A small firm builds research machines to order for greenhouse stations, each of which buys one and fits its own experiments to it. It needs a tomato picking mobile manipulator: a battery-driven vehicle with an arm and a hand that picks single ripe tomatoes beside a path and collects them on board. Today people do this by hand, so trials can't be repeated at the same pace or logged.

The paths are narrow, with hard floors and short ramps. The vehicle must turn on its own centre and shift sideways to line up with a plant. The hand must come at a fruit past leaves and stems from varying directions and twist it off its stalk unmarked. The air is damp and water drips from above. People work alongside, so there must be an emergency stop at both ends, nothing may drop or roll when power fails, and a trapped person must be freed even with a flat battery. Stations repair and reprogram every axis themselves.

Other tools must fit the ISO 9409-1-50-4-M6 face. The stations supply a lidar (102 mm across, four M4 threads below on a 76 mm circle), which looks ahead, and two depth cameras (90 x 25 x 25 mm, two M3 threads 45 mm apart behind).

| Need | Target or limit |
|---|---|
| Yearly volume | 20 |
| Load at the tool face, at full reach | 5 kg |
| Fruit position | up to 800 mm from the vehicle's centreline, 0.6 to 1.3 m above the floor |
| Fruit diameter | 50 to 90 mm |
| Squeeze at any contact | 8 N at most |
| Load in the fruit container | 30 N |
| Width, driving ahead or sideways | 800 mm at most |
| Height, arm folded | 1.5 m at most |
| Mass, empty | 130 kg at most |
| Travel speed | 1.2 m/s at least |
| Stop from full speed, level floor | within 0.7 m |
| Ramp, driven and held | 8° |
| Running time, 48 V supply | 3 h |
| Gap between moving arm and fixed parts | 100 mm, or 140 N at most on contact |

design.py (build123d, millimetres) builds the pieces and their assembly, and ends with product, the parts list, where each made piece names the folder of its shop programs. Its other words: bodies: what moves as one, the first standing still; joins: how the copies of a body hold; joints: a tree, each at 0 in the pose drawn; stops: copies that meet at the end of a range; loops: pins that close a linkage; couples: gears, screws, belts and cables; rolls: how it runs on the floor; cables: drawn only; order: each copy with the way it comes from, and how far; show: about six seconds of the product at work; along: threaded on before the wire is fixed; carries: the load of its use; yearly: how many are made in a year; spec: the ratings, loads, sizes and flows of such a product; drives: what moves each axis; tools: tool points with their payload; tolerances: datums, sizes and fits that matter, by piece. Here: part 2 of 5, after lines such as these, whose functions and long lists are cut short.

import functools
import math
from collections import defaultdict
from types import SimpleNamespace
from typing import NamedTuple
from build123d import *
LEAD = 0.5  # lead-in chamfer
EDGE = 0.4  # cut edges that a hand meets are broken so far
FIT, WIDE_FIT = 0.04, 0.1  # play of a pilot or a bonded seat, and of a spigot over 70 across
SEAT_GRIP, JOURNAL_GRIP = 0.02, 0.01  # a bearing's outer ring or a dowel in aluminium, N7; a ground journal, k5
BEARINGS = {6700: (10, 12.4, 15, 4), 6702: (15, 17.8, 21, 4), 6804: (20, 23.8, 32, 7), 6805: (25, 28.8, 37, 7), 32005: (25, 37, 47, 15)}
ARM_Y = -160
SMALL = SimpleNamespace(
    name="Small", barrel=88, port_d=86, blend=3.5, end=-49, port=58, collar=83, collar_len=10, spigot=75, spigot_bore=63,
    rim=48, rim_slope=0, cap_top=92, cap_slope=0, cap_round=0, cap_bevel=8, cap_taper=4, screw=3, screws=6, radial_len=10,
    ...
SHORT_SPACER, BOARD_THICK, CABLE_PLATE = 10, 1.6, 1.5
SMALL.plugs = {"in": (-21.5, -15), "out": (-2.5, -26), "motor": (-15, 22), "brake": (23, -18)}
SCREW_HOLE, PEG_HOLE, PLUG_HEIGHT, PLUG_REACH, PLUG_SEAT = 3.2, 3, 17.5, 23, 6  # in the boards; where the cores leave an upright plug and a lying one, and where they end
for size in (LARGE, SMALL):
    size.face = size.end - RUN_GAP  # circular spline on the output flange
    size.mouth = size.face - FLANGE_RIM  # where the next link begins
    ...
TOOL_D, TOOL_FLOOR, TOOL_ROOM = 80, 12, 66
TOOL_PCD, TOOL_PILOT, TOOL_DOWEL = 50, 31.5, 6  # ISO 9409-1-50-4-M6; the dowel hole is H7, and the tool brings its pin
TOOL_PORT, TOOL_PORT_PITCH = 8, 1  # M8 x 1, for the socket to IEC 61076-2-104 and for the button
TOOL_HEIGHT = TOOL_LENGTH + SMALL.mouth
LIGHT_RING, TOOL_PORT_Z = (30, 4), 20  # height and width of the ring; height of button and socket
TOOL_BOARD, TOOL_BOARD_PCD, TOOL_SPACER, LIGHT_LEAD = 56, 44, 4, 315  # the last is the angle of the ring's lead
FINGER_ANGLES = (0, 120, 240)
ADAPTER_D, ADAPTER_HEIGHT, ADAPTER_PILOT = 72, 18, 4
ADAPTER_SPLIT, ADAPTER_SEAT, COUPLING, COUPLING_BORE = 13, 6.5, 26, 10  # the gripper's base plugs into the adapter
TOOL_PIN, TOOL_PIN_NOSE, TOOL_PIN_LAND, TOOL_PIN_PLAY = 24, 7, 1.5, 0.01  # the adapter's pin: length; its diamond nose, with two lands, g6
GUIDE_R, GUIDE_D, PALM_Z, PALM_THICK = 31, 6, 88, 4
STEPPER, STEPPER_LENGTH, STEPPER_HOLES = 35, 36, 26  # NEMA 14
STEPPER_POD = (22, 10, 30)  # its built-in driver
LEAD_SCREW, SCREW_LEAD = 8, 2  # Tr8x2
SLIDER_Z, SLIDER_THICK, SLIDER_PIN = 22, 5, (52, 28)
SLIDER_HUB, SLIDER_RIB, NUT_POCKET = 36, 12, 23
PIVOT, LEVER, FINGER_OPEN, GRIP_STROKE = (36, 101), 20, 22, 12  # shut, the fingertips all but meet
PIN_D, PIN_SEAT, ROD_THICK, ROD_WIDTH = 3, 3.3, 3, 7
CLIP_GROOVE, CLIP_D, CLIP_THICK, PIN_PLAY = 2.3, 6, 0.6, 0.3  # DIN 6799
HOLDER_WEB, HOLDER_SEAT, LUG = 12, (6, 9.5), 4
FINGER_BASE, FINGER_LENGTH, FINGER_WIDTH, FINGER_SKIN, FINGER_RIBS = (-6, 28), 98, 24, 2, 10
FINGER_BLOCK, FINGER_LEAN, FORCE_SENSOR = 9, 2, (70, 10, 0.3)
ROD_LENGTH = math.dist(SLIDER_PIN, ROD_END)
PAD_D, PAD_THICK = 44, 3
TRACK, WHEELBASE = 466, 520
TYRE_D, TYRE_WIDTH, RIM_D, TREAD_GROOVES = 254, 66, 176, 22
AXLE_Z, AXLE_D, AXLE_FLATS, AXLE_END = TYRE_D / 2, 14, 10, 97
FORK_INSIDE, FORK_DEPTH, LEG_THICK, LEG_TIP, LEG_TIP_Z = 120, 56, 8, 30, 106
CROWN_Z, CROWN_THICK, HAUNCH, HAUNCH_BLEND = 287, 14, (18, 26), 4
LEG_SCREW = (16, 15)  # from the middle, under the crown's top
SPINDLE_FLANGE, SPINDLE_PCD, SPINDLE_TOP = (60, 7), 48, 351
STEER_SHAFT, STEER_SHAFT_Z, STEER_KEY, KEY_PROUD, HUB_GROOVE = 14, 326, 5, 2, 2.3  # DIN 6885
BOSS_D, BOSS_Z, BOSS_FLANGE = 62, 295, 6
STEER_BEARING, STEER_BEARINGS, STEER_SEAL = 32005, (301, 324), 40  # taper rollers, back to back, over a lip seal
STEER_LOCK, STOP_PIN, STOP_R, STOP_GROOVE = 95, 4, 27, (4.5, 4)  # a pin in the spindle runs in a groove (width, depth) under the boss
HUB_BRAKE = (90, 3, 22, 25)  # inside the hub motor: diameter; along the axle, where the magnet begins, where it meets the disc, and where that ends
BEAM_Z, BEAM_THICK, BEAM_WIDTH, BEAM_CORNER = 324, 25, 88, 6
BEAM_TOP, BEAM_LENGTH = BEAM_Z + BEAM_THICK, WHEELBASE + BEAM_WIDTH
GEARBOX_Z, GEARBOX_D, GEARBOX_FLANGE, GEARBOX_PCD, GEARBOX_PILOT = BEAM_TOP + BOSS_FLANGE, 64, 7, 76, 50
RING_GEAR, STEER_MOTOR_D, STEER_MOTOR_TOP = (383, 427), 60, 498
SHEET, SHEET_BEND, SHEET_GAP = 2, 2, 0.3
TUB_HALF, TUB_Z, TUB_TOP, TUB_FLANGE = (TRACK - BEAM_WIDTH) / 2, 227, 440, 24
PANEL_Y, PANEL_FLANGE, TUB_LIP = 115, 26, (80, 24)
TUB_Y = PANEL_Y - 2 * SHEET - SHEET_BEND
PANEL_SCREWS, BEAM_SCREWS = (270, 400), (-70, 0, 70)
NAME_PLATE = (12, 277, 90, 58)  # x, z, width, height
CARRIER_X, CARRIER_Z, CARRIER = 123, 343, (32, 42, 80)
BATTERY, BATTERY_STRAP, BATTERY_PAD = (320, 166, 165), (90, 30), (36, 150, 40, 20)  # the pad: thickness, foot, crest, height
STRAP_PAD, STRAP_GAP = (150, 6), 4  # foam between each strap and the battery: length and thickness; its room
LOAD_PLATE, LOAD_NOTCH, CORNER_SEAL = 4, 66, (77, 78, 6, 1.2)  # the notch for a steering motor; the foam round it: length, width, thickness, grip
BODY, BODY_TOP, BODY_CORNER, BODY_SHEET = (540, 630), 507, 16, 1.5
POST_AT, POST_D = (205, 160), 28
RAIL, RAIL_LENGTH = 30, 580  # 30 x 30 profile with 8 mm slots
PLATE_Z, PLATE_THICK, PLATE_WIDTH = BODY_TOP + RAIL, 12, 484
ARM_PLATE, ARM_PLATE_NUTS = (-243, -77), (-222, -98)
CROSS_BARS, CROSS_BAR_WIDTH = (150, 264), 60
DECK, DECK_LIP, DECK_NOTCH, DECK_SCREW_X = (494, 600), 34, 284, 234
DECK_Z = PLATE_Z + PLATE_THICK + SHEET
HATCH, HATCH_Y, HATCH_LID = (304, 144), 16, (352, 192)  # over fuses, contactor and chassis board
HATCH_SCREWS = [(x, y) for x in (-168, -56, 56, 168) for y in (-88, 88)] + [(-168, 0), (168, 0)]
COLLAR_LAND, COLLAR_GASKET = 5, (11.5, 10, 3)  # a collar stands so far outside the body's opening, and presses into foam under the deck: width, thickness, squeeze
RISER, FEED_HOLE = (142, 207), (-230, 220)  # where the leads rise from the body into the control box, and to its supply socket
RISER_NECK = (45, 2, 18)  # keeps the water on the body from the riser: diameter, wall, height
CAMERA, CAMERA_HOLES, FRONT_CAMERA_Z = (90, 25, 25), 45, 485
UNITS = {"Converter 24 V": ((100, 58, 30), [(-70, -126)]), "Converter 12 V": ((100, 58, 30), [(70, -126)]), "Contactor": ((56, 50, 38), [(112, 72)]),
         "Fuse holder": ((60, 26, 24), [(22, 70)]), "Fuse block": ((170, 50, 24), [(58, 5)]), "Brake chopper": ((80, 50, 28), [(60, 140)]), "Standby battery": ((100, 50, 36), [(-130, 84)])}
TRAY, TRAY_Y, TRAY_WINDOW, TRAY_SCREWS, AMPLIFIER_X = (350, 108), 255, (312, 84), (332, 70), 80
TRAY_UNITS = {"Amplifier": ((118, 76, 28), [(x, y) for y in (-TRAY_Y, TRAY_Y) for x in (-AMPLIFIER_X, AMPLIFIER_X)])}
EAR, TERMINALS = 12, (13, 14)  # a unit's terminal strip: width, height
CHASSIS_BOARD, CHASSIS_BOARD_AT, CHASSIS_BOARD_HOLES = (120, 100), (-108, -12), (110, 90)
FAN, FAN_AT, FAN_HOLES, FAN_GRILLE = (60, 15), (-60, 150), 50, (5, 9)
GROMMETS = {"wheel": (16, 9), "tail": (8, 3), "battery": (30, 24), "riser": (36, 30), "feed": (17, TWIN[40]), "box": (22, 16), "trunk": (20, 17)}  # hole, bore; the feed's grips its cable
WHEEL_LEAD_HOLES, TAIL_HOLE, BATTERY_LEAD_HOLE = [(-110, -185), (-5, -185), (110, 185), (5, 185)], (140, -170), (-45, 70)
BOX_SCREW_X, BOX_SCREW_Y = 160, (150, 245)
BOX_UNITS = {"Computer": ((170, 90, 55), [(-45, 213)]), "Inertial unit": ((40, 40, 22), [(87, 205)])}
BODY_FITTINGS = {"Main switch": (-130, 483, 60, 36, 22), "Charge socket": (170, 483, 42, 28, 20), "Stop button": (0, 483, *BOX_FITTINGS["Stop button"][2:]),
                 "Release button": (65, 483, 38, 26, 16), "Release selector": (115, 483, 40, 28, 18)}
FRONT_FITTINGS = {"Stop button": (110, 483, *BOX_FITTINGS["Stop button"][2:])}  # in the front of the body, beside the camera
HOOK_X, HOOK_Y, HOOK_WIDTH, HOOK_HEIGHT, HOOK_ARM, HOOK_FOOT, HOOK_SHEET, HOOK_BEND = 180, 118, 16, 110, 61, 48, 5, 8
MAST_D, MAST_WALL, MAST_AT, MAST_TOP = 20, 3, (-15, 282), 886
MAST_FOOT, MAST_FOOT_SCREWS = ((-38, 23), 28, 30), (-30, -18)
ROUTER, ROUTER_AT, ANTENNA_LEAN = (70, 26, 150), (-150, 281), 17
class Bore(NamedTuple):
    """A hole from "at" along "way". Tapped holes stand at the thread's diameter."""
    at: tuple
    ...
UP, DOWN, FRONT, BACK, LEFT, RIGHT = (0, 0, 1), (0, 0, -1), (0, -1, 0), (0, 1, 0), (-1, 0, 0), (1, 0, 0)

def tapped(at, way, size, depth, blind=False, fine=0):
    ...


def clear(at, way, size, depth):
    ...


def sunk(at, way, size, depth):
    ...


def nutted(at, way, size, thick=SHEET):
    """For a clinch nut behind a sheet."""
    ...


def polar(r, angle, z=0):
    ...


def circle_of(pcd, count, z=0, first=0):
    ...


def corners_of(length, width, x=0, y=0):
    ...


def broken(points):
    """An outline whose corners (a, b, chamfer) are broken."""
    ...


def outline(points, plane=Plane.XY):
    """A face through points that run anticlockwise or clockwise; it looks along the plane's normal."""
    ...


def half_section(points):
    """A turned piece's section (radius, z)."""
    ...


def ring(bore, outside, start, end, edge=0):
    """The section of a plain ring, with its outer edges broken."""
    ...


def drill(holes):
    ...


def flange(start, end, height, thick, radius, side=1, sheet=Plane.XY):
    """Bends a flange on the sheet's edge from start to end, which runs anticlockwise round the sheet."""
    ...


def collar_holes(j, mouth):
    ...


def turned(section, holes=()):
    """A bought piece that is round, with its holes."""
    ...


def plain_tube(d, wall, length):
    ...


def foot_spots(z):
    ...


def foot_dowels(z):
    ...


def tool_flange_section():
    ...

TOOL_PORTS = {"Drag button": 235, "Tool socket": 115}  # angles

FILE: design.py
def tool_port(angle):
    return Location(Plane(polar(TOOL_D / 2, angle, TOOL_PORT_Z), z_dir=polar(1, angle)))


def tool_board_spots(z):
    return circle_of(TOOL_BOARD_PCD, 2, z, 90)


def light_lead_hole():
    return Bore(polar(TOOL_D / 2, LIGHT_LEAD, LIGHT_RING[0] + LIGHT_RING[1] / 2), polar(-1, LIGHT_LEAD), 2.5, (TOOL_D - TOOL_ROOM) / 2 + 0.5)


def tool_flange_holes():
    return ([tapped(at, UP, 6, TOOL_FLOOR + 0.5) for at in circle_of(TOOL_PCD, 4, 0, 45)] + [Bore(polar(TOOL_PCD / 2, 180), UP, TOOL_DOWEL, 8, blind=True, reamed=True)]
            + [tapped(polar(TOOL_D / 2, a, TOOL_PORT_Z), polar(-1, a), TOOL_PORT, 8, fine=TOOL_PORT_PITCH) for a in TOOL_PORTS.values()] + collar_holes(SMALL, Pos(0, 0, TOOL_HEIGHT))
            + [tapped(at, DOWN, 3, 7.5, True) for at in tool_board_spots(TOOL_FLOOR)] + [light_lead_hole()])


def make_tool_flange():
    with BuildPart() as part:
        revolve(half_section(tool_flange_section()), Axis.Z)
        drill(tool_flange_holes())
    return part.part


def make_tool_board():
    with BuildPart() as board:
        with BuildSketch():
            Circle(TOOL_BOARD / 2)
            with Locations(*tool_board_spots(0)):
                Circle(SCREW_HOLE / 2, mode=Mode.SUBTRACT)
        extrude(amount=BOARD_THICK)
    return board.part


def make_light_ring():
    return plain_tube(TOOL_D + 3, 1.45, LIGHT_RING[1])


def make_drag_button():
    return turned(half_section([(0, -9), (4, -9), (4, 0), (6, 0), (6, 1.5), (4.5, 1.5), (4.5, 3, 1), (0, 3)]))


def make_tool_socket():
    return turned(half_section([(0, -9), (4, -9), (4, 0), (5.5, 0), (5.5, 3), (4, 3), (4, 10), (2.8, 10), (2.8, 4), (0, 4)]))


# ---------------------------------------------------------------- gripper
def guide_spots(z):
    return [polar(GUIDE_R, a, z) for a in FINGER_ANGLES]


def adapter_section():
    pilot = (TOOL_PILOT - FIT) / 2
    return [(COUPLING / 2, -ADAPTER_PILOT), (pilot, -ADAPTER_PILOT, LEAD), (pilot, 0), (ADAPTER_D / 2, 0, LEAD), (ADAPTER_D / 2, ADAPTER_SPLIT, 0.3), (COUPLING / 2, ADAPTER_SPLIT, LEAD)]


def coupling_spots(d):
    """Where the two radial screws that hold the gripper enter a diameter, and their way."""
    return [(polar(d / 2, angle, ADAPTER_SPLIT / 2), polar(-1, angle)) for angle in (90, 270)]


def tool_dowel_hole(start, end, pressed=False):
    return Bore(polar(TOOL_PCD / 2, 180, start), UP, TOOL_DOWEL - SEAT_GRIP if pressed else TOOL_DOWEL + 0.1, end - start + 0.5, reamed=pressed)


def adapter_holes():
    return ([clear(at, DOWN, 6, ADAPTER_SEAT + 0.5) for at in circle_of(TOOL_PCD, 4, ADAPTER_SEAT, 45)]
            + [sunk(at, way, 4, (ADAPTER_D - COUPLING) / 2 + 1) for at, way in coupling_spots(ADAPTER_D)] + [tool_dowel_hole(0, ADAPTER_SPLIT, pressed=True)])


def make_adapter():
    with BuildPart() as adapter:
        revolve(half_section(adapter_section()), Axis.Z)
        with BuildSketch(Plane.XY.offset(ADAPTER_SEAT)):
            with PolarLocations(TOOL_PCD / 2, 4, 45):
                Circle(5.5)
        extrude(amount=ADAPTER_HEIGHT, mode=Mode.SUBTRACT)
        drill(adapter_holes())
    return adapter.part


def make_tool_pin():
    """Its nose is relieved along x, so it clocks the adapter and leaves the centring to the pilot."""
    r, land = TOOL_DOWEL / 2, TOOL_PIN_LAND / 2
    with BuildPart() as pin:
        add(dowel(TOOL_DOWEL, TOOL_PIN))
        with BuildSketch():
            Circle(TOOL_DOWEL)
            with BuildSketch(mode=Mode.SUBTRACT):
                Polygon((land, -r), (r - LEAD, 0), (land, r), (-land, r), (LEAD - r, 0), (-land, -r), align=None)
                Circle(r - TOOL_PIN_PLAY / 2, mode=Mode.INTERSECT)
        extrude(amount=TOOL_PIN_NOSE, mode=Mode.SUBTRACT)
    return pin.part


def gripper_base_section():
    spigot, bore = (COUPLING - FIT) / 2, COUPLING_BORE / 2
    return [(bore, 1), (spigot, 1, LEAD), (spigot, ADAPTER_SPLIT), (ADAPTER_D / 2, ADAPTER_SPLIT, 0.3), (ADAPTER_D / 2, ADAPTER_HEIGHT, 1), (bore, ADAPTER_HEIGHT, LEAD)]


def gripper_base_holes():
    return ([sunk(at, UP, 3, ADAPTER_HEIGHT - ADAPTER_SPLIT + 0.5) for at in guide_spots(ADAPTER_SPLIT)]
            + [tapped(at, way, 4, (COUPLING - COUPLING_BORE) / 2 + 0.5) for at, way in coupling_spots(COUPLING)] + [tool_dowel_hole(ADAPTER_SPLIT, ADAPTER_HEIGHT)])


def make_gripper_base():
    with BuildPart() as base:
        revolve(half_section(gripper_base_section()), Axis.Z)
        drill(gripper_base_holes())
    return base.part


def rod_holes(length, size, depth):
    return [tapped((0, 0, 0), UP, size, depth, True), tapped((0, 0, length), DOWN, size, depth, True)]


def rod_section(d, length):
    return [(0, 0), (d / 2, 0, 0.3), (d / 2, length, 0.3), (0, length)]


def make_guide_post():
    with BuildPart() as post:
        revolve(half_section(rod_section(GUIDE_D, PALM_Z - ADAPTER_HEIGHT)), Axis.Z)
        drill(rod_holes(PALM_Z - ADAPTER_HEIGHT, 3, 9))
    return post.part


def pin_hole(x, z, width, angle=0):
    """The eye for a clevis pin, across an arm that points along angle."""
    return Bore(tuple(Vector(polar(x, angle, z)) + Vector(polar(width / 2, angle - 90))), polar(1, angle + 90), PIN_SEAT, width + 0.5)


def slider_holes():
    return [pin_hole(*SLIDER_PIN, HOLDER_WEB, a) for a in FINGER_ANGLES]


NUT_SPOTS = circle_of(16, 2, SLIDER_Z, 90)


def make_slider():
    with BuildPart() as slider:
        with BuildSketch(Plane.XY.offset(SLIDER_Z)):
            Circle(SLIDER_HUB / 2)
        extrude(amount=SLIDER_RIB)
        for angle in FINGER_ANGLES:
            with BuildSketch(Plane((0, 0, SLIDER_Z), x_dir=polar(1, angle), z_dir=polar(1, angle - 90))):
                Polygon((0, 0), (SLIDER_PIN[0], 0), (SLIDER_PIN[0], SLIDER_THICK), (GUIDE_R, SLIDER_RIB), (0, SLIDER_RIB), align=None)
            extrude(amount=HOLDER_WEB / 2, both=True)
        with BuildSketch(Plane.XY.offset(SLIDER_Z + SLIDER_THICK)):
            Circle(NUT_POCKET / 2)
        extrude(amount=SLIDER_RIB, mode=Mode.SUBTRACT)
        with BuildSketch(Plane.XY.offset(SLIDER_Z)):
            with PolarLocations(GUIDE_R, 3):
                Circle(5.5)
        extrude(amount=16)
        for angle in FINGER_ANGLES:
            across = Plane(polar(SLIDER_PIN[0], angle, SLIDER_PIN[1]), x_dir=polar(1, angle), z_dir=polar(1, angle - 90))
            with BuildSketch(across):
                with Locations((0, -0.75)):
                    RectangleRounded(10, 10.5, 3)
            extrude(amount=HOLDER_WEB / 2, both=True)
            with BuildSketch(across):
                Rectangle(11, 14)
            extrude(amount=ROD_THICK / 2 + 0.3, both=True, mode=Mode.SUBTRACT)
        drill([Bore(at, UP, GUIDE_D + 0.4, 17) for at in guide_spots(SLIDER_Z)] + [Bore((0, 0, SLIDER_Z), UP, 10.6, 6)] + [clear(at, UP, 3, 6) for at in NUT_SPOTS] + slider_holes())
    return slider.part


PALM_SPAN = HOLDER_WEB + 0.6 + 2 * LUG


def palm_holes():
    return [pin_hole(*PIVOT, PALM_SPAN, a) for a in FINGER_ANGLES]


def stepper_spots(z):
    return [(x, y, z) for x, y in corners_of(STEPPER_HOLES, STEPPER_HOLES)]


def make_palm():
    top = PALM_Z + PALM_THICK
    with BuildPart() as palm:
        with BuildSketch(Plane.XY.offset(PALM_Z)):
            Circle(27)
            with PolarLocations((PIVOT[0] + 4.5) / 2, 3):
                Rectangle(PIVOT[0] + 4.5, PALM_SPAN)
        extrude(amount=PALM_THICK)
        for angle in FINGER_ANGLES:
            for side in (-1, 1):
                with BuildSketch(Plane(polar(PIVOT[0], angle, PIVOT[1]), x_dir=polar(1, angle), z_dir=polar(1, angle - 90)).offset(side * (PALM_SPAN - LUG) / 2)):
                    Circle(4.5)
                    with Locations((0, (top - PIVOT[1]) / 2)):
                        Rectangle(9, PIVOT[1] - top)
                extrude(amount=LUG / 2, both=True)
        drill([sunk(at, DOWN, 3, PALM_THICK + 0.5) for at in guide_spots(top) + stepper_spots(top)] + palm_holes())
    return palm.part


def make_palm_pad():
    with BuildPart() as pad:
        with BuildSketch():
            Circle(PAD_D / 2)
        extrude(amount=PAD_THICK)
    return pad.part


FINGER_SCREWS = [(12, y, HOLDER_SEAT[0]) for y in (-9, 9)]


def holder_eyes():
    return [pin_hole(x, 0, HOLDER_WEB) for x in (0, LEVER)]


def make_finger_holder():
    with BuildPart() as holder:
        with BuildSketch(Plane.XZ):
            with Locations((LEVER / 2, 1)):
                RectangleRounded(LEVER + 9, 11, 4)
        extrude(amount=HOLDER_WEB / 2, both=True)
        with BuildSketch(Plane.XZ):
            with Locations((LEVER + 1, -1)):
                Rectangle(16, 11)
        extrude(amount=ROD_THICK / 2 + 0.3, both=True, mode=Mode.SUBTRACT)
        with BuildSketch(Plane.XY.offset(HOLDER_SEAT[0])):
            with Locations((sum(FINGER_BASE) / 2, 0)):
                RectangleRounded(FINGER_BASE[1] - FINGER_BASE[0] + 2, FINGER_WIDTH + 2, 2)
        extrude(amount=HOLDER_SEAT[1] - HOLDER_SEAT[0])
        drill(holder_eyes() + [clear(at, UP, 3, 5) for at in FINGER_SCREWS])
    return holder.part


def finger_holes():
    return [Bore((x, y, HOLDER_SEAT[1]), UP, 2.3, 7, blind=True) for x, y, _ in FINGER_SCREWS]


def fin_ray():
    """Two skins and slanted ribs, which wrap round the fruit."""
    (inner, outer), root = FINGER_BASE, HOLDER_SEAT[1]
    block, tip = FINGER_BLOCK, root + FINGER_LENGTH
    with BuildPart() as finger:
        with BuildSketch(Plane.XZ) as side:
            Polygon((inner, root), (outer, root), (outer, root + block), (inner + 6, tip), (inner + FINGER_LEAN, tip), (inner, root + block), align=None)
            with BuildSketch(mode=Mode.SUBTRACT):
                Polygon((inner + FINGER_SKIN, root + block), (outer - FINGER_SKIN, root + block), (inner + 6.5, tip - 7), (inner + FINGER_LEAN + FINGER_SKIN, tip - 7), align=None)
                with Locations(*[(inner + 10, root + block + 7.3 * k + 5) for k in range(FINGER_RIBS)]):
                    Rectangle(60, 1, rotation=-30, mode=Mode.SUBTRACT)  # 1 mm ribs
        extrude(side.sketch, FINGER_WIDTH / 2, both=True)
    return finger.part


def make_finger():
    with BuildPart() as finger:
        add(fin_ray())
        drill(finger_holes())
    return finger.part


def make_force_sensor():
    with BuildPart() as film:
        Box(*FORCE_SENSOR, align=(Align.MIN, Align.CENTER, Align.MIN))
    return film.part


def clevis_pin(grip):
    """Its head bears on z = 0, and the groove for its clip lies beyond the grip."""
    r, root, start = PIN_D / 2, CLIP_GROOVE / 2, grip + PIN_PLAY
    end = start + CLIP_THICK + 0.05
    return turned(half_section([(0, -1), (r + 1, -1, 0.3), (r + 1, 0), (r, 0), (r, start), (root, start), (root, end), (r, end), (r, end + 1.2, 0.3), (0, end + 1.2)]))


def make_pin_clip():
    with BuildPart() as clip:
        with BuildSketch():
            Circle(CLIP_D / 2)
            Circle(CLIP_GROOVE / 2, mode=Mode.SUBTRACT)
            Rectangle(CLIP_D, 0.85 * CLIP_GROOVE, align=(Align.MAX, Align.CENTER), mode=Mode.SUBTRACT)
        extrude(amount=CLIP_THICK)
    return clip.part


def pull_rod_holes():
    return [Bore((x, 0, ROD_THICK), DOWN, PIN_D + 0.1, ROD_THICK + 0.5, reamed=True) for x in (0, ROD_LENGTH)]


def make_pull_rod():
    with BuildPart() as rod:
        with BuildSketch():
            with Locations((ROD_LENGTH / 2, 0)):
                Rectangle(ROD_LENGTH, 4)
            with Locations((0, 0), (ROD_LENGTH, 0)):
                Circle(ROD_WIDTH / 2 + 0.5)
        extrude(amount=ROD_THICK)
        drill(pull_rod_holes())
    return rod.part


def stepper_holes():
    return [tapped(at, DOWN, 3, 6, True) for at in stepper_spots(PALM_Z)]


def make_stepper():
    with BuildPart() as case:
        extrude(outline([(x, y, 3) for x, y in corners_of(STEPPER, STEPPER)], Plane.XY.offset(PALM_Z - STEPPER_LENGTH)), STEPPER_LENGTH)
        with Locations((0, STEPPER / 2, PALM_Z - STEPPER_LENGTH)):
            Box(*STEPPER_POD, align=(Align.CENTER, Align.MIN, Align.MIN))
        revolve(ring(0, 22, PALM_Z - STEPPER_LENGTH - 2, PALM_Z - STEPPER_LENGTH), Axis.Z)
        revolve(ring(0, LEAD_SCREW + 0.1, 0, PALM_Z - 26), Axis.Z, mode=Mode.SUBTRACT)
        revolve(ring(0, 18.1, PALM_Z - 28.05, PALM_Z - 7.95), Axis.Z, mode=Mode.SUBTRACT)
        drill(stepper_holes())
    return case.part


def make_lead_screw():
    return turned(half_section([(0, ADAPTER_HEIGHT + 1), (LEAD_SCREW / 2, ADAPTER_HEIGHT + 1, 1), (LEAD_SCREW / 2, PALM_Z - 28), (9, PALM_Z - 28), (9, PALM_Z - 8), (0, PALM_Z - 8)]))


def lead_nut_holes():
    return [tapped((x, y, SLIDER_Z + SLIDER_THICK), UP, 3, 4.5) for x, y, _ in NUT_SPOTS]


def make_lead_nut():
    top, bore = SLIDER_Z + SLIDER_THICK, LEAD_SCREW / 2 + 0.05
    return turned(half_section([(bore, top - 7), (5.1, top - 7), (5.1, top), (11, top), (11, top + 4), (5.1, top + 4), (5.1, top + 8), (bore, top + 8)]), lead_nut_holes())


# ---------------------------------------------------------------- corners (origin on the floor, under the steering axis)
def gearbox_spots(z):
    return circle_of(GEARBOX_PCD, 4, z)


def beam_holes():
    """The inner face looks toward -x."""
    steering = [tapped((x, y + end * WHEELBASE / 2, BEAM_THICK), DOWN, 5, 14, True) for end in (-1, 1) for x, y, _ in gearbox_spots(0)]
    posts = [clear((POST_AT[0] - TRACK / 2, end * POST_AT[1], BEAM_THICK), DOWN, 8, BEAM_THICK + 0.5) for end in (-1, 1)]
    return steering + posts + [tapped((-BEAM_WIDTH / 2, y, BEAM_THICK / 2), RIGHT, 6, 16, True) for y in BEAM_SCREWS]


def beam_outline():
    return [(x, y, BEAM_CORNER) for x, y in corners_of(BEAM_WIDTH, BEAM_LENGTH)]


def make_side_beam():
    with BuildPart() as beam:
        extrude(outline(beam_outline()), BEAM_THICK)
        chamfer(beam.edges().filter_by(Plane.XY), EDGE)
        with Locations((0, -WHEELBASE / 2, BEAM_THICK), (0, WHEELBASE / 2, BEAM_THICK)):
            CounterSinkHole(BOSS_D / 2, BOSS_D / 2 + LEAD, BEAM_THICK, 90)
        drill(beam_holes())
    return beam.part


def boss_section():
    (low, high), seat, width, r = STEER_BEARINGS, BEARINGS[STEER_BEARING][2] - SEAT_GRIP, BEARINGS[STEER_BEARING][3], (BOSS_D - FIT) / 2
    return [(seat / 2, BOSS_Z, 0.3), (r, BOSS_Z, LEAD), (r, BEAM_TOP), (BEAM_WIDTH / 2, BEAM_TOP, LEAD), (BEAM_WIDTH / 2, GEARBOX_Z, LEAD), (GEARBOX_PILOT / 2, GEARBOX_Z, LEAD),
            (GEARBOX_PILOT / 2, high + width + 2), (seat / 2, high + width + 0.5), (seat / 2, high), (seat / 2 - 3, high), (seat / 2 - 3, low + width), (seat / 2, low + width)]


def boss_holes():
    return [clear(at, DOWN, 5, BOSS_FLANGE + 0.5) for at in gearbox_spots(GEARBOX_Z)]


STOP_ARC = STEER_LOCK - math.degrees((STOP_GROOVE[0] - STOP_PIN) / 2 / STOP_R)  # to the centre of each end of the groove


def make_bearing_boss():
    with BuildPart() as boss:
        revolve(half_section(boss_section()), Axis.Z)
        with BuildSketch(Plane.XY.offset(BOSS_Z)):
            SlotArc(Edge.make_three_point_arc(*(polar(STOP_R, angle) for angle in (-STOP_ARC, 0, STOP_ARC))), STOP_GROOVE[0])
        extrude(amount=STOP_GROOVE[1], mode=Mode.SUBTRACT)
        drill(boss_holes())
    return boss.part


SPINDLE_PILOT, SPINDLE_BORE_TO, SPINDLE_JOURNAL = 30, 299, BEARINGS[STEER_BEARING][0] + JOURNAL_GRIP
LOCKNUT_Z = STEER_BEARINGS[1] + BEARINGS[STEER_BEARING][3]
SPINDLE_RELIEF = (LOCKNUT_Z - 3.15, LOCKNUT_Z, 22.6)


def spindle_section():
    (d, thick), r, pilot, (start, end, root) = SPINDLE_FLANGE, BEARINGS[STEER_BEARING][0] / 2, (SPINDLE_PILOT - FIT) / 2, SPINDLE_RELIEF
    seat, land = SPINDLE_JOURNAL / 2, (STEER_SEAL - FIT) / 2
    return [(pilot, CROWN_Z - 4, LEAD), (pilot, CROWN_Z), (d / 2, CROWN_Z, LEAD), (d / 2, CROWN_Z + thick, LEAD), (land, CROWN_Z + thick),
            (land, STEER_BEARINGS[0] - 1, LEAD), (15.5, STEER_BEARINGS[0] - 1), (15.5, STEER_BEARINGS[0]),
            (seat, STEER_BEARINGS[0]), (seat, start), (root / 2, start), (root / 2, end), (r, end), (r, SPINDLE_TOP, 1.2), (STEER_SHAFT / 2, SPINDLE_TOP, LEAD), (STEER_SHAFT / 2, SPINDLE_BORE_TO), (9.5, SPINDLE_BORE_TO), (9.5, CROWN_Z - 4, LEAD)]


def spindle_holes():
    return [tapped(at, UP, 6, SPINDLE_FLANGE[1] + 0.5) for at in circle_of(SPINDLE_PCD, 4, CROWN_Z, 45)] + [Bore((STOP_R, 0, CROWN_Z), UP, STOP_PIN - SEAT_GRIP, SPINDLE_FLANGE[1] + 1, reamed=True)]


KEYWAY_TO = STEER_SHAFT / 2 + HUB_GROOVE


def make_spindle():
    with BuildPart() as spindle:
        revolve(half_section(spindle_section()), Axis.Z)
        extrude(outline(corners_of(KEYWAY_TO, STEER_KEY, KEYWAY_TO / 2), Plane.XY.offset(SPINDLE_BORE_TO)), SPINDLE_TOP - SPINDLE_BORE_TO, mode=Mode.SUBTRACT)
        drill(spindle_holes())
    return spindle.part

LOCKNUT_HEIGHT = 10.5


def make_locknut():  # GUK 25 x 1.5, with a nylon insert; a pin socket sets the bearings' preload with it on the bench
    with BuildPart() as nut:
        revolve(half_section([(12.5, 0), (16, 0), (19, 1.7), (19, 7), (16.5, 7), (16.5, LOCKNUT_HEIGHT, 1), (12.5, LOCKNUT_HEIGHT)]), Axis.Z)
        with PolarLocations(19, 4):
            Box(4, 5, 16, mode=Mode.SUBTRACT)
    return nut.part


def taper_cone():
    """With its rollers; its back face lies on z = 0."""
    bore, small, outside, width = BEARINGS[STEER_BEARING]
    return turned(half_section([(bore / 2, 0), (17, 0), (17, 1), (outside / 2 - 2, 1), (outside / 2 - 2, 3.5), (small / 2, width), (bore / 2, width)]))


def taper_cup():
    _, small, outside, width = BEARINGS[STEER_BEARING]
    return turned(half_section([(outside / 2 - 1.95, 3.5), (outside / 2, 3.5, 0.3), (outside / 2, width, 0.3), (small / 2 + 0.05, width)]))


def leg_spots(x):
    return [(x, side * LEG_SCREW[0], CROWN_Z - LEG_SCREW[1]) for side in (-1, 1)]


def crown_holes():
    legs = [tapped(at, (-side, 0, 0), 6, 11, True) for side in (-1, 1) for at in leg_spots(side * FORK_INSIDE / 2)]
    return [sunk(at, UP, 6, CROWN_THICK + 0.5) for at in circle_of(SPINDLE_PCD, 4, CROWN_Z - CROWN_THICK, 45)] + legs


def make_fork_crown():
    with BuildPart() as crown:
        extrude(outline(corners_of(FORK_INSIDE, FORK_DEPTH), Plane.XY.offset(CROWN_Z)), -HAUNCH[1])
        extrude(outline(corners_of(FORK_INSIDE - 2 * HAUNCH[0], FORK_DEPTH), Plane.XY.offset(CROWN_Z - CROWN_THICK)), -HAUNCH[1], mode=Mode.SUBTRACT)
        fillet(crown.edges().filter_by(Axis.Y).group_by(Axis.Z)[1], HAUNCH_BLEND)
        with Locations((0, 0, CROWN_Z)):
            CounterSinkHole(SPINDLE_PILOT / 2, SPINDLE_PILOT / 2 + LEAD, CROWN_THICK, 90)
        drill(crown_holes())
    return crown.part


def leg_holes():
    return [sunk((y, z, LEG_THICK), DOWN, 6, LEG_THICK + 0.5) for _, y, z in leg_spots(0)]


def make_fork_leg():
    """Flat, with y up; the slot takes the axle's flats."""
    half, slot = FORK_DEPTH / 2, AXLE_FLATS + 0.3
    with BuildPart() as leg:
        with BuildSketch() as blank:
            Polygon((-LEG_TIP / 2, LEG_TIP_Z), (LEG_TIP / 2, LEG_TIP_Z), (half, CROWN_Z - 70), (half, CROWN_Z), (-half, CROWN_Z), (-half, CROWN_Z - 70), align=None)
            fillet(blank.vertices().group_by(Axis.Y)[0], 6)
            with BuildSketch(mode=Mode.SUBTRACT):
                with Locations((0, AXLE_Z)):
                    Circle(AXLE_D / 2 + 0.05)
                    Rectangle(AXLE_D + 1, AXLE_Z - LEG_TIP_Z + 1, align=(Align.CENTER, Align.MAX))
                    Rectangle(slot, 100, mode=Mode.INTERSECT)
        extrude(blank.sketch, LEG_THICK)
        drill(leg_holes())
    return leg.part


def make_hub_stator():
    """Axle and wound stator; z is the axle, and x points up. M14 ends with 10 mm flats."""
    inside = FORK_INSIDE / 2
    with BuildPart() as axle:
        revolve(half_section([(0, -AXLE_END), (AXLE_D / 2, -AXLE_END, 1), (AXLE_D / 2, -inside), (10, -inside), (10, -3), (52, -3), (52, -16), (76, -16), (76, 16), (52, 16), (52, 3), (10, 3), (10, inside),
                              (AXLE_D / 2, inside), (AXLE_D / 2, AXLE_END, 1), (4.2, AXLE_END), (4.2, 20), (0, 20)]), Axis.Z)
        with Locations(*[(0, y * (AXLE_FLATS / 2 + 2), z * (inside + AXLE_END) / 2) for y in (-1, 1) for z in (-1, 1)]):
            Box(AXLE_D + 2, 4, AXLE_END - inside, mode=Mode.SUBTRACT)
    return axle.part


def make_hub_brake():  # springs shut it and 24 V lifts it
    d, start, face, _ = HUB_BRAKE
    return turned(ring(20, d, start, face, 1))


def make_hub_brake_disc():  # on the side cover
    d, _, face, back = HUB_BRAKE
    return turned(half_section([(12, face + 0.05), (d / 2, face + 0.05), (d / 2, back), (22, back), (22, 33), (12, 33)]))


RIM_WELL = 28  # half the width between the rim's flanges


def make_hub_shell():
    r, side = RIM_D / 2, [(10.03, 46), (22, 46, 1), (24, 41), (56, 41), (58, 38.5), (68, 38.5), (70, 36)]
    room = [(77, 24), (24, 33), (10.03, 33)]
    half = [*room, *side, (r + 3, 36, 1), (r + 3, RIM_WELL), (r, RIM_WELL)]
    with BuildPart() as shell:
        revolve(half_section(half + [(p[0], -p[1], *p[2:]) for p in half[::-1]]), Axis.Z)
        with Locations((0, 0, -36), (0, 0, 36)):
            with PolarLocations(80, 8, 10):
                Cylinder(4, 3)  # heads of the cover screws
                Cylinder(1.7, 4, mode=Mode.SUBTRACT)
    return shell.part


def tyre_body(less):
    r, half = TYRE_D / 2 - less, TYRE_WIDTH / 2 - less
    with BuildPart() as body:
        with BuildSketch(Plane.XZ):
            with BuildLine():
                Polyline((r - 27, -half), (RIM_D / 2 + 3.1, -RIM_WELL), (RIM_D / 2, -RIM_WELL), (RIM_D / 2, RIM_WELL), (RIM_D / 2 + 3.1, RIM_WELL), (r - 27, half))
                Spline((r - 27, half), (r - 9, half - 9), (r, 0), (r - 9, 9 - half), (r - 27, -half), tangents=((1, 0), (-1, 0)))
            make_face()
        revolve(axis=Axis.Z)
    return body.part


def make_tyre():
    with BuildPart() as sipe:
        with BuildSketch(Plane.YZ.offset(TYRE_D / 2 - 30)):
            with BuildLine():
                ThreePointArc((-30, 4.5), (2, 13), (20, 31))
                Line((20, 31), (24, 30))
                ThreePointArc((24, 30), (3.5, 10), (-30, 3))
                Line((-30, 3), (-30, 4.5))
            make_face()
        extrude(amount=32, dir=RIGHT)
        add(tyre_body(2.5), mode=Mode.SUBTRACT)
    pitch, other = 360 / TREAD_GROOVES, mirror(sipe.part, Plane.XY)
    with BuildPart() as tyre:
        add(tyre_body(0))
        add([Rot(0, 0, pitch * (k + lag)) * cut for k in range(TREAD_GROOVES) for cut, lag in ((sipe.part, 0), (other, 0.5))], mode=Mode.SUBTRACT)
    return tyre.part


def make_gearbox_flange():
    top, pilot = GEARBOX_Z + GEARBOX_FLANGE, (GEARBOX_PILOT - FIT) / 2
    with BuildPart() as part:
        revolve(half_section([(STEER_SHAFT / 2 + 0.02, GEARBOX_Z - 3), (pilot, GEARBOX_Z - 3, LEAD), (pilot, GEARBOX_Z), (BEAM_WIDTH / 2, GEARBOX_Z), (BEAM_WIDTH / 2, top, 1), (GEARBOX_D / 2, top),
                              (GEARBOX_D / 2, RING_GEAR[0]), (STEER_SHAFT / 2 + 0.02, RING_GEAR[0])]), Axis.Z)
        with BuildSketch(Plane.XY.offset(top + 2)):
            with PolarLocations(GEARBOX_D / 2, 4, 45):
                Circle(5)
        extrude(amount=11, mode=Mode.SUBTRACT)
        drill([clear(at, DOWN, 5, GEARBOX_FLANGE + 0.5) for at in gearbox_spots(top)])
    return part.part


def make_ring_gear():
    start, end, r = *RING_GEAR, GEARBOX_D / 2
    return turned(half_section([(26, start), (r, start, LEAD), (r, end - 13), (r - 0.6, end - 12.5), (r, end - 12), (r, end, LEAD), (26, end)]))


def make_steering_motor():
    start, r = RING_GEAR[1], GEARBOX_D / 2
    return turned(half_section([(0, start), (r, start, LEAD), (r, start + 16, 1), (STEER_MOTOR_D / 2, start + 16), (STEER_MOTOR_D / 2, STEER_MOTOR_TOP - 14), (22, STEER_MOTOR_TOP - 14), (22, STEER_MOTOR_TOP, 2), (0, STEER_MOTOR_TOP)]))


def make_gearbox_output():
    r, start, key = STEER_SHAFT / 2 - 0.01, STEER_SHAFT_Z, STEER_SHAFT / 2 + KEY_PROUD
    with BuildPart() as shaft:
        revolve(half_section([(0, start), (r, start, LEAD), (r, RING_GEAR[0] + 0.05), (25, RING_GEAR[0] + 0.05), (25, RING_GEAR[1] - 0.1), (0, RING_GEAR[1] - 0.1)]), Axis.Z)
        extrude(outline(corners_of(key, STEER_KEY - 0.02, key / 2), Plane.XY.offset(start + 2)), 20)
    return shaft.part


def make_cable_tie():
    with BuildPart() as tie:
        with BuildSketch():
            with Locations((-5.5, 0)):
                RectangleRounded(LEG_THICK + 13.4, FORK_DEPTH + 2.4, 1.2)
                Rectangle(LEG_THICK + 11, FORK_DEPTH, mode=Mode.SUBTRACT)
            with Locations((-13, -FORK_DEPTH / 2 - 3)):
                Rectangle(6, 5)
        extrude(amount=4)
    return tie.part


# ---------------------------------------------------------------- frame and body (in the robot's own coordinates)
TUB_FLOOR, LOAD_TOP, PANEL_HALF = TUB_Z + SHEET, TUB_TOP + LOAD_PLATE, TUB_HALF - SHEET - SHEET_GAP
PANEL_SCREW_Y, LIP_SCREW_Z, TUB_TOP_X = PANEL_Y - 17, TUB_Z + 15, TUB_HALF + 13
STRAP_FOOT_Y, STRAP_INSIDE, STRAP_FOOT = BATTERY[1] / 2 + 15, BATTERY[1] + 2 * SHEET_GAP, 22
STRAP_HEIGHT = BATTERY[2] + STRAP_GAP


def tub_holes():
    holes = [nutted((x, y, TUB_FLOOR), DOWN, 4) for x, y in corners_of(2 * BATTERY_STRAP[0], 2 * STRAP_FOOT_Y)]
    holes += [nutted((x, y, TUB_TOP), DOWN, 4) for x, y in corners_of(2 * TUB_TOP_X, 170)]
    for side in (-1, 1):
        holes += [clear((side * TUB_HALF, y, BEAM_Z + BEAM_THICK / 2), (-side, 0, 0), 6, SHEET + 0.5) for y in BEAM_SCREWS]
        holes += [clear((side * TUB_HALF, end * PANEL_SCREW_Y, z), (-side, 0, 0), 4, SHEET + 0.5) for end in (-1, 1) for z in PANEL_SCREWS]
    return holes + [nutted((0, SHEET - PANEL_Y, LIP_SCREW_Z), BACK, 4)]


def make_battery_tub():
    bend, floor = SHEET + SHEET_BEND, Plane.XY.offset(TUB_Z)
    x = TUB_HALF - bend
    with BuildPart() as tub:
        extrude(outline(corners_of(2 * x, 2 * TUB_Y), floor), SHEET)
        for side in (-1, 1):
            flange((side * x, -side * TUB_Y), (side * x, side * TUB_Y), TUB_TOP - bend - TUB_Z, SHEET, SHEET_BEND, sheet=floor)
            wall = Plane((side * (TUB_HALF - SHEET), 0, 0), x_dir=(0, side, 0), z_dir=(side, 0, 0))
            flange((TUB_Y, TUB_TOP - bend), (-TUB_Y, TUB_TOP - bend), TUB_FLANGE, SHEET, SHEET_BEND, sheet=wall)
        flange((-TUB_LIP[0] / 2, -TUB_Y), (TUB_LIP[0] / 2, -TUB_Y), TUB_LIP[1], SHEET, SHEET_BEND, sheet=floor)  # the rear is open to the floor, for the battery
        drill(tub_holes())
    return tub.part


def fitting_spots(x, z, width, height, y=0):
    """A flanged fitting has two screws, on its longer way."""
    return [(x + side * (width / 2 - 4) * (width > height), y, z + side * (height / 2 - 4) * (width <= height)) for side in (-1, 1)]


def fitting_holes(fittings, y, thick):
    holes = []
    for x, z, width, height, body in fittings.values():
        holes += [Bore((x, y, z), BACK, body + 0.6, thick + 0.5)] + [nutted(at, BACK, 3, thick) for at in fitting_spots(x, z, width, height, y)]
    return holes


def panel_holes():
    return [nutted((side * PANEL_HALF, -PANEL_SCREW_Y, z), (-side, 0, 0), 4) for side in (-1, 1) for z in PANEL_SCREWS]


def lip_hole():
    return clear((0, -PANEL_Y, LIP_SCREW_Z), BACK, 4, SHEET + 0.5)


def carrier_spots(x, y):
    return [(x, y, CARRIER_Z + z) for z in (7, CARRIER[2] - 7)]


def front_panel_holes():
    return panel_holes() + [lip_hole()] + [nutted(at, BACK, 4) for side in (-1, 1) for at in carrier_spots(side * CARRIER_X, -PANEL_Y)]


def end_panel(holes, vents=0):
    face, x, start, top = Plane(origin=(0, -PANEL_Y + SHEET, 0), x_dir=RIGHT, z_dir=FRONT), PANEL_HALF - SHEET - SHEET_BEND, TUB_Z + 6, TUB_TOP - 0.5
    with BuildPart() as panel:
        extrude(outline([(-x, TUB_Z), (x, TUB_Z), (x, top), (-x, top)], face), SHEET)
        flange((x, start), (x, top), PANEL_FLANGE, SHEET, SHEET_BEND, -1, face)
        flange((-x, top), (-x, start), PANEL_FLANGE, SHEET, SHEET_BEND, -1, face)
        if vents:
            with BuildSketch(face):
                with Locations((0, 320)):
                    with GridLocations(14, 0, vents, 1):
                        SlotOverall(70, 5, rotation=90)
            extrude(amount=SHEET, mode=Mode.SUBTRACT)
        drill(holes)
    return panel.part


def make_front_panel():
    return end_panel(front_panel_holes())


def make_rear_panel():
    return end_panel(panel_holes(), 11)


def make_name_plate():
    with BuildPart() as plate:
        with BuildSketch():
            RectangleRounded(*NAME_PLATE[2:], 2)
        extrude(amount=1)
    return plate.part


def make_terminal_carrier():
    """Its back lies at y = 0; the terminal block stands between its cheeks."""
    width, depth, height = CARRIER
    with BuildPart() as carrier:
        Box(width, depth, height - 28, align=(Align.CENTER, Align.MAX, Align.CENTER))
        with Locations((0, -depth, 4)):
            Box(width - 14, 2 * (depth - 8), height - 28, mode=Mode.SUBTRACT)
        Box(width, 4, height, align=(Align.CENTER, Align.MAX, Align.CENTER))
        with Locations(*[(side * (width / 2 - 2), 0, -height / 2 + 7) for side in (-1, 1)]):
            Box(4, depth, 14, align=(Align.CENTER, Align.MAX, Align.CENTER))
        drill([clear((0, -4, z - CARRIER_Z - height / 2), BACK, 4, 4.5) for _, _, z in carrier_spots(0, 0)])
    return carrier.part


def make_terminal_block():
    width, depth, height = CARRIER
    with BuildPart() as block:
        with Locations((0, -8, 0)):
            Box(width - 14.2, depth - 14, height - 36, align=(Align.CENTER, Align.MAX, Align.CENTER))
        drill([Bore((0, 6 - depth, z), BACK, 4, 6, blind=True) for z in (-15, -5, 5, 15)])
    return block.part


def make_battery():
    with BuildPart() as pack:
        Box(*BATTERY, align=(Align.CENTER, Align.CENTER, Align.MIN))
        fillet(pack.edges().filter_by(Axis.X), 4)
        with Locations((-45, 0, BATTERY[2])):
            Box(36, 24, 14, align=(Align.CENTER, Align.CENTER, Align.MIN))
        with BuildSketch(Plane((0, BATTERY[1] / 2, 50))):  # webbing handle
            Rectangle(120, 24, align=(Align.CENTER, Align.MIN))
            Rectangle(116, 22, align=(Align.CENTER, Align.MIN), mode=Mode.SUBTRACT)
        extrude(amount=25)
    return pack.part


def make_battery_pad():  # the battery rides up its ramp and squeezes it by a quarter
    thick, foot, crest, height = BATTERY_PAD
    with BuildPart() as pad:
        extrude(outline([(0, -foot / 2), (0, foot / 2), (-10, foot / 2), (-thick, crest / 2), (-thick, -crest / 2), (-10, -foot / 2)]), height)
    return pad.part


def strap_holes():
    return [clear((0, side * STRAP_FOOT_Y, SHEET), DOWN, 4, SHEET + 0.5) for side in (-1, 1)]


def make_battery_strap():
    half, y, top = BATTERY_STRAP[1] / 2, STRAP_INSIDE / 2 - SHEET_BEND, Plane.XY.offset(STRAP_HEIGHT)
    with BuildPart() as strap:
        extrude(outline(corners_of(2 * half, 2 * y), top), SHEET)
        for side in (-1, 1):
            flange((side * half, side * y), (-side * half, side * y), STRAP_HEIGHT - SHEET_BEND, SHEET, SHEET_BEND, -1, top)
            leg = Plane((0, side * (y + SHEET_BEND), 0), x_dir=(-side, 0, 0), z_dir=(0, side, 0))
            flange((-half, SHEET + SHEET_BEND), (half, SHEET + SHEET_BEND), STRAP_FOOT, SHEET, SHEET_BEND, sheet=leg)
        drill(strap_holes())
    return strap.part


def make_strap_pad():  # holds the battery down on the tub's floor
    length, thick = STRAP_PAD
    with BuildPart() as pad:
        with BuildSketch():
            Rectangle(BATTERY_STRAP[1], length)
        extrude(amount=thick)
    return pad.part


def ear_spots(length, x=0, y=0):
    return [(x + side * (length + EAR) / 2, y) for side in (-1, 1)]


def eared_unit(length, width, height):
    """A bought box with a plinth that two screws hold, and a strip of terminals."""
    with BuildPart() as unit:
        Box(length + 2 * EAR, width, 3, align=(Align.CENTER, Align.CENTER, Align.MIN))
        with Locations((0, width / 2, 0)):
            Box(length, width - TERMINALS[0], height, align=(Align.CENTER, Align.MAX, Align.MIN))
        with Locations((0, -width / 2, 0)):
            Box(0.7 * length, *TERMINALS, align=(Align.CENTER, Align.MIN, Align.MIN))
        drill([clear((x, y, 3), DOWN, 4, 3.5) for x, y in ear_spots(length)])
    return unit.part


def fan_spots():
    return corners_of(FAN_HOLES, FAN_HOLES)[::2]


def fan_grille(plane, thick):
    """Cuts the slots for a fan that stands on the plane's origin."""
    slot, pitch = FAN_GRILLE
    with BuildSketch(plane) as grille:
        for y in (pitch * (k - 2.5) for k in range(6)):
            with Locations((0, y)):
                SlotOverall(2 * round(math.sqrt((FAN[0] / 2 - 3) ** 2 - y ** 2)), slot)
    extrude(grille.sketch, -thick, mode=Mode.SUBTRACT)


def make_fan():
    with BuildPart() as fan:
        with BuildSketch():
            RectangleRounded(FAN[0], FAN[0], 4)
            Circle(FAN[0] / 2 - 2, mode=Mode.SUBTRACT)
            Circle(13)
            with PolarLocations(20, 7):
                Rectangle(17, 5, rotation=15)
        extrude(amount=FAN[1])
        drill([clear((x, y, 0), UP, 4, FAN[1] + 0.5) for x, y in corners_of(FAN_HOLES, FAN_HOLES)])
    return fan.part


def cable_way(kind, at, thick, way=DOWN):
    """A hole for a grommet."""
    return Bore(at, way, GROMMETS[kind][0], thick + 0.5)


def load_plate_ways():
    spots = {"wheel": WHEEL_LEAD_HOLES, "battery": [BATTERY_LEAD_HOLE], "tail": [(side * TAIL_HOLE[0], TAIL_HOLE[1]) for side in (-1, 1)]}
    return [cable_way(kind, (x, y, LOAD_TOP), LOAD_PLATE) for kind, places in spots.items() for x, y in places]


def deck_ways(z, thick):
    return [cable_way("riser", (*RISER, z), thick), cable_way("feed", (*FEED_HOLE, z), thick)]


def load_plate_holes():
    through = LOAD_PLATE + 0.5
    m4 = [at for (length, _, _), places in UNITS.values() for place in places for at in ear_spots(length, *place)] + [(FAN_AT[0] + x, FAN_AT[1] + y) for x, y in fan_spots()]
    m4 += [at for end in (-1, 1) for at in corners_of(*TRAY_SCREWS, 0, end * TRAY_Y)]
    holes = [tapped((x, y, LOAD_TOP), DOWN, 4, through) for x, y in m4] + [tapped((x, y, LOAD_TOP), DOWN, 3, through) for x, y in corners_of(*CHASSIS_BOARD_HOLES, *CHASSIS_BOARD_AT)]
    holes += [clear((x, y, LOAD_TOP), DOWN, 4, through) for x, y in corners_of(2 * TUB_TOP_X, 170)]
    return holes + [Bore(at, DOWN, POST_D + 2, through) for at in post_spots(LOAD_TOP)] + load_plate_ways()


def make_load_plate():  # the floor of the bay, out to the skirt
    length, width = (size - 2 * BODY_SHEET - 3 for size in BODY)
    with BuildPart() as plate:
        with BuildSketch(Plane.XY.offset(TUB_TOP)):
            add(outline([(x, y, BODY_CORNER) for x, y in corners_of(length, width)]))
            with Locations(*corners_of(TRACK + LOAD_NOTCH, WHEELBASE)):
                SlotCenterToCenter(LOAD_NOTCH, LOAD_NOTCH, mode=Mode.SUBTRACT)
            with Locations((0, -TRAY_Y), (0, TRAY_Y)):
                RectangleRounded(*TRAY_WINDOW, 4, mode=Mode.SUBTRACT)
        extrude(amount=LOAD_PLATE)
        fan_grille(Plane((*FAN_AT, LOAD_TOP)), LOAD_PLATE)
        drill(load_plate_holes())
    return plate.part


def make_corner_seal():  # shuts the load plate's notch from the steering motor, at the origin, to the skirt at -x
    length, width, thick, grip = CORNER_SEAL
    with BuildPart() as seal:
        with BuildSketch():
            with Locations(((TRACK - BODY[0]) / 2 + BODY_SHEET - grip, 0)):
                Rectangle(length, width, align=(Align.MIN, Align.CENTER))
            Circle(STEER_MOTOR_D / 2 - grip, mode=Mode.SUBTRACT)
        extrude(amount=thick)
    return seal.part


def tray_holes():
    (length, _, _), _ = TRAY_UNITS["Amplifier"]
    return ([clear((x, y, -LOAD_PLATE), UP, 4, LOAD_PLATE + 0.5) for x, y in corners_of(*TRAY_SCREWS)]
            + [tapped((x, y, 0), DOWN, 4, LOAD_PLATE + 0.5) for side in (-1, 1) for x, y in ear_spots(length, side * AMPLIFIER_X)])


def make_amplifier_tray():  # the amplifiers' heat leaves through it
    with BuildPart() as tray:
        with BuildSketch():
            RectangleRounded(*TRAY, 5)
        extrude(amount=-LOAD_PLATE)
        drill(tray_holes())
    return tray.part


def make_chassis_board():
    with BuildPart() as board:
        with BuildSketch():
            Rectangle(*CHASSIS_BOARD)
            with Locations(*corners_of(*CHASSIS_BOARD_HOLES)):
                Circle(SCREW_HOLE / 2, mode=Mode.SUBTRACT)
        extrude(amount=BOARD_THICK)
    return board.part


POST_LENGTH = BODY_TOP - BODY_SHEET - BEAM_TOP


def make_post():
    with BuildPart() as post:
        revolve(half_section(rod_section(POST_D, POST_LENGTH)), Axis.Z)
        drill(rod_holes(POST_LENGTH, 8, 20))
    return post.part


def post_spots(z):
    return [(x, y, z) for x, y in corners_of(2 * POST_AT[0], 2 * POST_AT[1])]


def body_outline(inset=0):
    """The plan of the body, so far inside its skin."""
    with BuildSketch() as plan:
        add(outline([(x, y, BODY_CORNER - inset * (2 - math.sqrt(2))) for x, y in corners_of(BODY[0] - 2 * inset, BODY[1] - 2 * inset)]))
        fillet(plan.vertices(), SHEET_BEND + BODY_SHEET - inset)
    return plan.sketch


def cover_holes():
    return [clear(at, DOWN, 8, BODY_SHEET + 0.5) for at in post_spots(BODY_TOP)] + deck_ways(BODY_TOP, BODY_SHEET)


def make_body_cover():
    """The flat top. Skirts, collar and neck are TIG welded to it without a gap, and the outer seams are dressed before the coat goes on."""
    top = Plane.XY.offset(BODY_TOP - BODY_SHEET)
    with BuildPart() as cover:
        with BuildSketch(top):
            add(body_outline())
            with Locations((0, HATCH_Y)):  # under the deck's hatch
                RectangleRounded(*HATCH, 10, mode=Mode.SUBTRACT)
        extrude(amount=BODY_SHEET)
        drill(cover_holes())
    return cover.part


def body_skirt(holes):
    """Half the skirt, bent round two corners; it looks toward -y."""
    with BuildPart() as skirt:
        with BuildSketch(Plane.XY.offset(TUB_TOP)):
            add(body_outline())
            add(body_outline(BODY_SHEET), mode=Mode.SUBTRACT)
        extrude(amount=BODY_TOP - BODY_SHEET - TUB_TOP)
        split(bisect_by=Plane.XZ, keep=Keep.TOP)
        drill(holes)
    return skirt.part


def front_skirt_holes():
    return [clear((side * CAMERA_HOLES / 2, -BODY[1] / 2, FRONT_CAMERA_Z), BACK, 3, BODY_SHEET + 0.5) for side in (-1, 1)] + fitting_holes(FRONT_FITTINGS, -BODY[1] / 2, BODY_SHEET)


def rear_skirt_holes():
    return fitting_holes(BODY_FITTINGS, -BODY[1] / 2, BODY_SHEET)


def make_front_skirt():
    return body_skirt(front_skirt_holes())


def make_rear_skirt():
    return body_skirt(rear_skirt_holes())


COLLAR_HEIGHT = PLATE_Z + PLATE_THICK - COLLAR_GASKET[1] + COLLAR_GASKET[2] - BODY_TOP
COLLAR_SIDE = HATCH[1] / 2 + COLLAR_LAND


def make_hatch_collar():  # half of it
    x, side = HATCH[0] / 2 + COLLAR_LAND - SHEET_BEND, Plane((0, -COLLAR_SIDE - BODY_SHEET, 0), x_dir=RIGHT, z_dir=BACK)
    corners = [(-x, -COLLAR_HEIGHT), (x, -COLLAR_HEIGHT), (x, 0), (-x, 0)]
    with BuildPart() as collar:
        extrude(outline(corners, side), BODY_SHEET)
        for start, end in (corners[1:3], (corners[3], corners[0])):
            flange(start, end, COLLAR_SIDE + BODY_SHEET, BODY_SHEET, SHEET_BEND, sheet=side)
    return collar.part


def make_collar_gasket():
    width, thick, _ = COLLAR_GASKET
    with BuildPart() as gasket:
        with BuildSketch():
            RectangleRounded(HATCH[0] + 2 * width, HATCH[1] + 2 * width, 5)
            RectangleRounded(*HATCH, 10, mode=Mode.SUBTRACT)
        extrude(amount=thick)
    return gasket.part


def make_riser_neck():
    return plain_tube(*RISER_NECK)


def rail_section():
    """Outline and bore of the 30 x 30 profile."""
    slot = [(-RAIL / 2, -RAIL / 2, 1), (-4, -RAIL / 2), (-4, -12.8), (-8.2, -12.8), (-8.2, -10.2), (-4, -6), (4, -6), (8.2, -10.2), (8.2, -12.8), (4, -12.8), (4, -RAIL / 2)]
    sides = [(x, y, *more) for turn in (1, 1j, -1, -1j) for a, b, *more in slot for x, y in [((complex(a, b) * turn).real, (complex(a, b) * turn).imag)]]
    return broken(sides), [at[:2] for at in circle_of(6.8, 12)]


def rail_holes():
    return [clear((0, end * POST_AT[1], RAIL / 2), DOWN, 8, RAIL + 0.5) for end in (-1, 1)]


def make_deck_rail():
    sides, bore = rail_section()
    with BuildPart() as rail:
        extrude(outline(sides, Plane.XZ), RAIL_LENGTH / 2, both=True)
        extrude(outline(bore, Plane.XZ), RAIL_LENGTH / 2, both=True, mode=Mode.SUBTRACT)
        drill(rail_holes())
    return rail.part


def make_slot_nut():
    """z = 0 is the rail's top."""
    with BuildPart() as nut:
        extrude(outline([(-3.9, -0.5), (-3.9, -2.2), (-7.8, -2.2), (-7.8, -4.6), (-4.4, -8), (4.4, -8), (7.8, -4.6), (7.8, -2.2), (3.9, -2.2), (3.9, -0.5)], Plane.XZ), 8, both=True)
        drill([tapped((0, 0, 0), DOWN, 6, 9)])
    return nut.part


PLATE_TOP = PLATE_Z + PLATE_THICK
SHELF_SCREWS = corners_of(70, 18, 0, ARM_PLATE[0] + 18)
DECK_SCREWS = [(side * DECK_SCREW_X, y) for side in (-1, 1) for y in (-185, *CROSS_BARS)]


def arm_plate_holes():
    through = PLATE_THICK + 0.5
    holes = [sunk((side * POST_AT[0], -POST_AT[1], PLATE_TOP), DOWN, 8, through) for side in (-1, 1)]
    holes += [sunk((side * POST_AT[0], y, PLATE_TOP), DOWN, 6, through) for side in (-1, 1) for y in ARM_PLATE_NUTS]
    holes += [tapped((x, y + ARM_Y, PLATE_TOP), DOWN, 8, through) for x, y, _ in foot_spots(0)]
    holes += [Bore((x, y + ARM_Y, PLATE_TOP), DOWN, 6 - SEAT_GRIP, through, reamed=True) for x, y, _ in foot_dowels(0)]
    return holes + [tapped((x, y, PLATE_TOP), DOWN, 4, through) for x, y in SHELF_SCREWS + [at for at in DECK_SCREWS if at[1] < 0]]


def make_arm_plate():
    with BuildPart() as plate:
        with BuildSketch(Plane.XY.offset(PLATE_Z)):
            with Locations((0, sum(ARM_PLATE) / 2)):
                RectangleRounded(PLATE_WIDTH, ARM_PLATE[1] - ARM_PLATE[0], 4)
        extrude(amount=PLATE_THICK)
        drill(arm_plate_holes())
    return plate.part


BOX_SCREWS = [(side * BOX_SCREW_X, y) for side in (-1, 1) for y in BOX_SCREW_Y]
HOOK_SCREWS = [(side * (HOOK_X + HOOK_WIDTH / 2), HOOK_Y + y) for side in (-1, 1) for y in (24, 39)]
MAST_SCREWS = [(MAST_AT[0] + x, MAST_AT[1]) for x in MAST_FOOT_SCREWS]
ROUTER_SCREWS = ear_spots(ROUTER[0], *ROUTER_AT)
DECK_FIXINGS = [(x, y, 4) for x, y in BOX_SCREWS + HOOK_SCREWS + ROUTER_SCREWS + DECK_SCREWS] + [(x, y, 6) for x, y in MAST_SCREWS]


def cross_bar_holes(y0):
    through = PLATE_THICK + 0.5
    on_bar = lambda y: abs(y - y0) < CROSS_BAR_WIDTH / 2
    holes = [sunk((side * POST_AT[0], y0 - 12, PLATE_TOP), DOWN, 6, through) for side in (-1, 1)] + [sunk(at, DOWN, 8, through) for at in post_spots(PLATE_TOP) if on_bar(at[1])]
    return holes + [tapped((x, y, PLATE_TOP), DOWN, size, through) for x, y, size in DECK_FIXINGS if on_bar(y)]


def cross_bar(y0):
    with BuildPart() as bar:
        with BuildSketch(Plane.XY.offset(PLATE_Z)):
            with Locations((0, y0)):
                RectangleRounded(PLATE_WIDTH, CROSS_BAR_WIDTH, 4)
        extrude(amount=PLATE_THICK)
        drill(cross_bar_holes(y0))
    return bar.part


def make_middle_bar():
    return cross_bar(CROSS_BARS[0])


def make_rear_bar():
    return cross_bar(CROSS_BARS[1])


def box_unit_spots():
    return [at for (length, _, _), (place,) in BOX_UNITS.values() for at in ear_spots(length, *place)]


def deck_holes():
    through = SHEET + 0.5
    return ([nutted((x, y + HATCH_Y, DECK_Z), DOWN, 4) for x, y in HATCH_SCREWS] + [clear((x, y + ARM_Y, DECK_Z), DOWN, 6, through) for x, y, _ in foot_dowels(0)]
            + [clear((x, y, DECK_Z), DOWN, size, through) for x, y, size in DECK_FIXINGS] + [clear((x, y + ARM_Y, DECK_Z), DOWN, 8, through) for x, y, _ in foot_spots(0)]
            + [Bore((x, y, DECK_Z), DOWN, 10, through) for x, y in box_unit_spots()] + deck_ways(DECK_Z, SHEET))


def make_deck():
    top, (x, y) = Plane.XY.offset(PLATE_TOP), (size / 2 - SHEET - SHEET_BEND for size in DECK)
    with BuildPart() as deck:
        with BuildSketch(top):
            Rectangle(2 * x, 2 * y)
            with Locations((0, ARM_PLATE[0] - 50)):
                RectangleRounded(DECK_NOTCH, 100, 15, mode=Mode.SUBTRACT)
            with Locations((0, HATCH_Y)):
                RectangleRounded(*HATCH, 10, mode=Mode.SUBTRACT)
        extrude(amount=SHEET)
        for start, end in (((-x, -y), (-DECK_NOTCH / 2, -y)), ((DECK_NOTCH / 2, -y), (x, -y)), ((x, -y), (x, y)), ((x, y), (-x, y)), ((-x, y), (-x, -y))):
            flange(start, end, DECK_LIP, SHEET, SHEET_BEND, -1, top)
        fillet(deck.edges().filter_by(Axis.Y).filter_by_position(Axis.Z, 0, DECK_Z - DECK_LIP + 0.1).filter_by_position(Axis.Y, -DECK[1], -y), 5)
        drill(deck_holes())
    return deck.part


def hatch_holes():
    return [clear((x, y, 1), DOWN, 4, 1.5) for x, y in HATCH_SCREWS]


def make_hatch():
    with BuildPart() as lid:
        with BuildSketch():
            RectangleRounded(*HATCH_LID, 8)
        extrude(amount=1)
        drill(hatch_holes())
    return lid.part
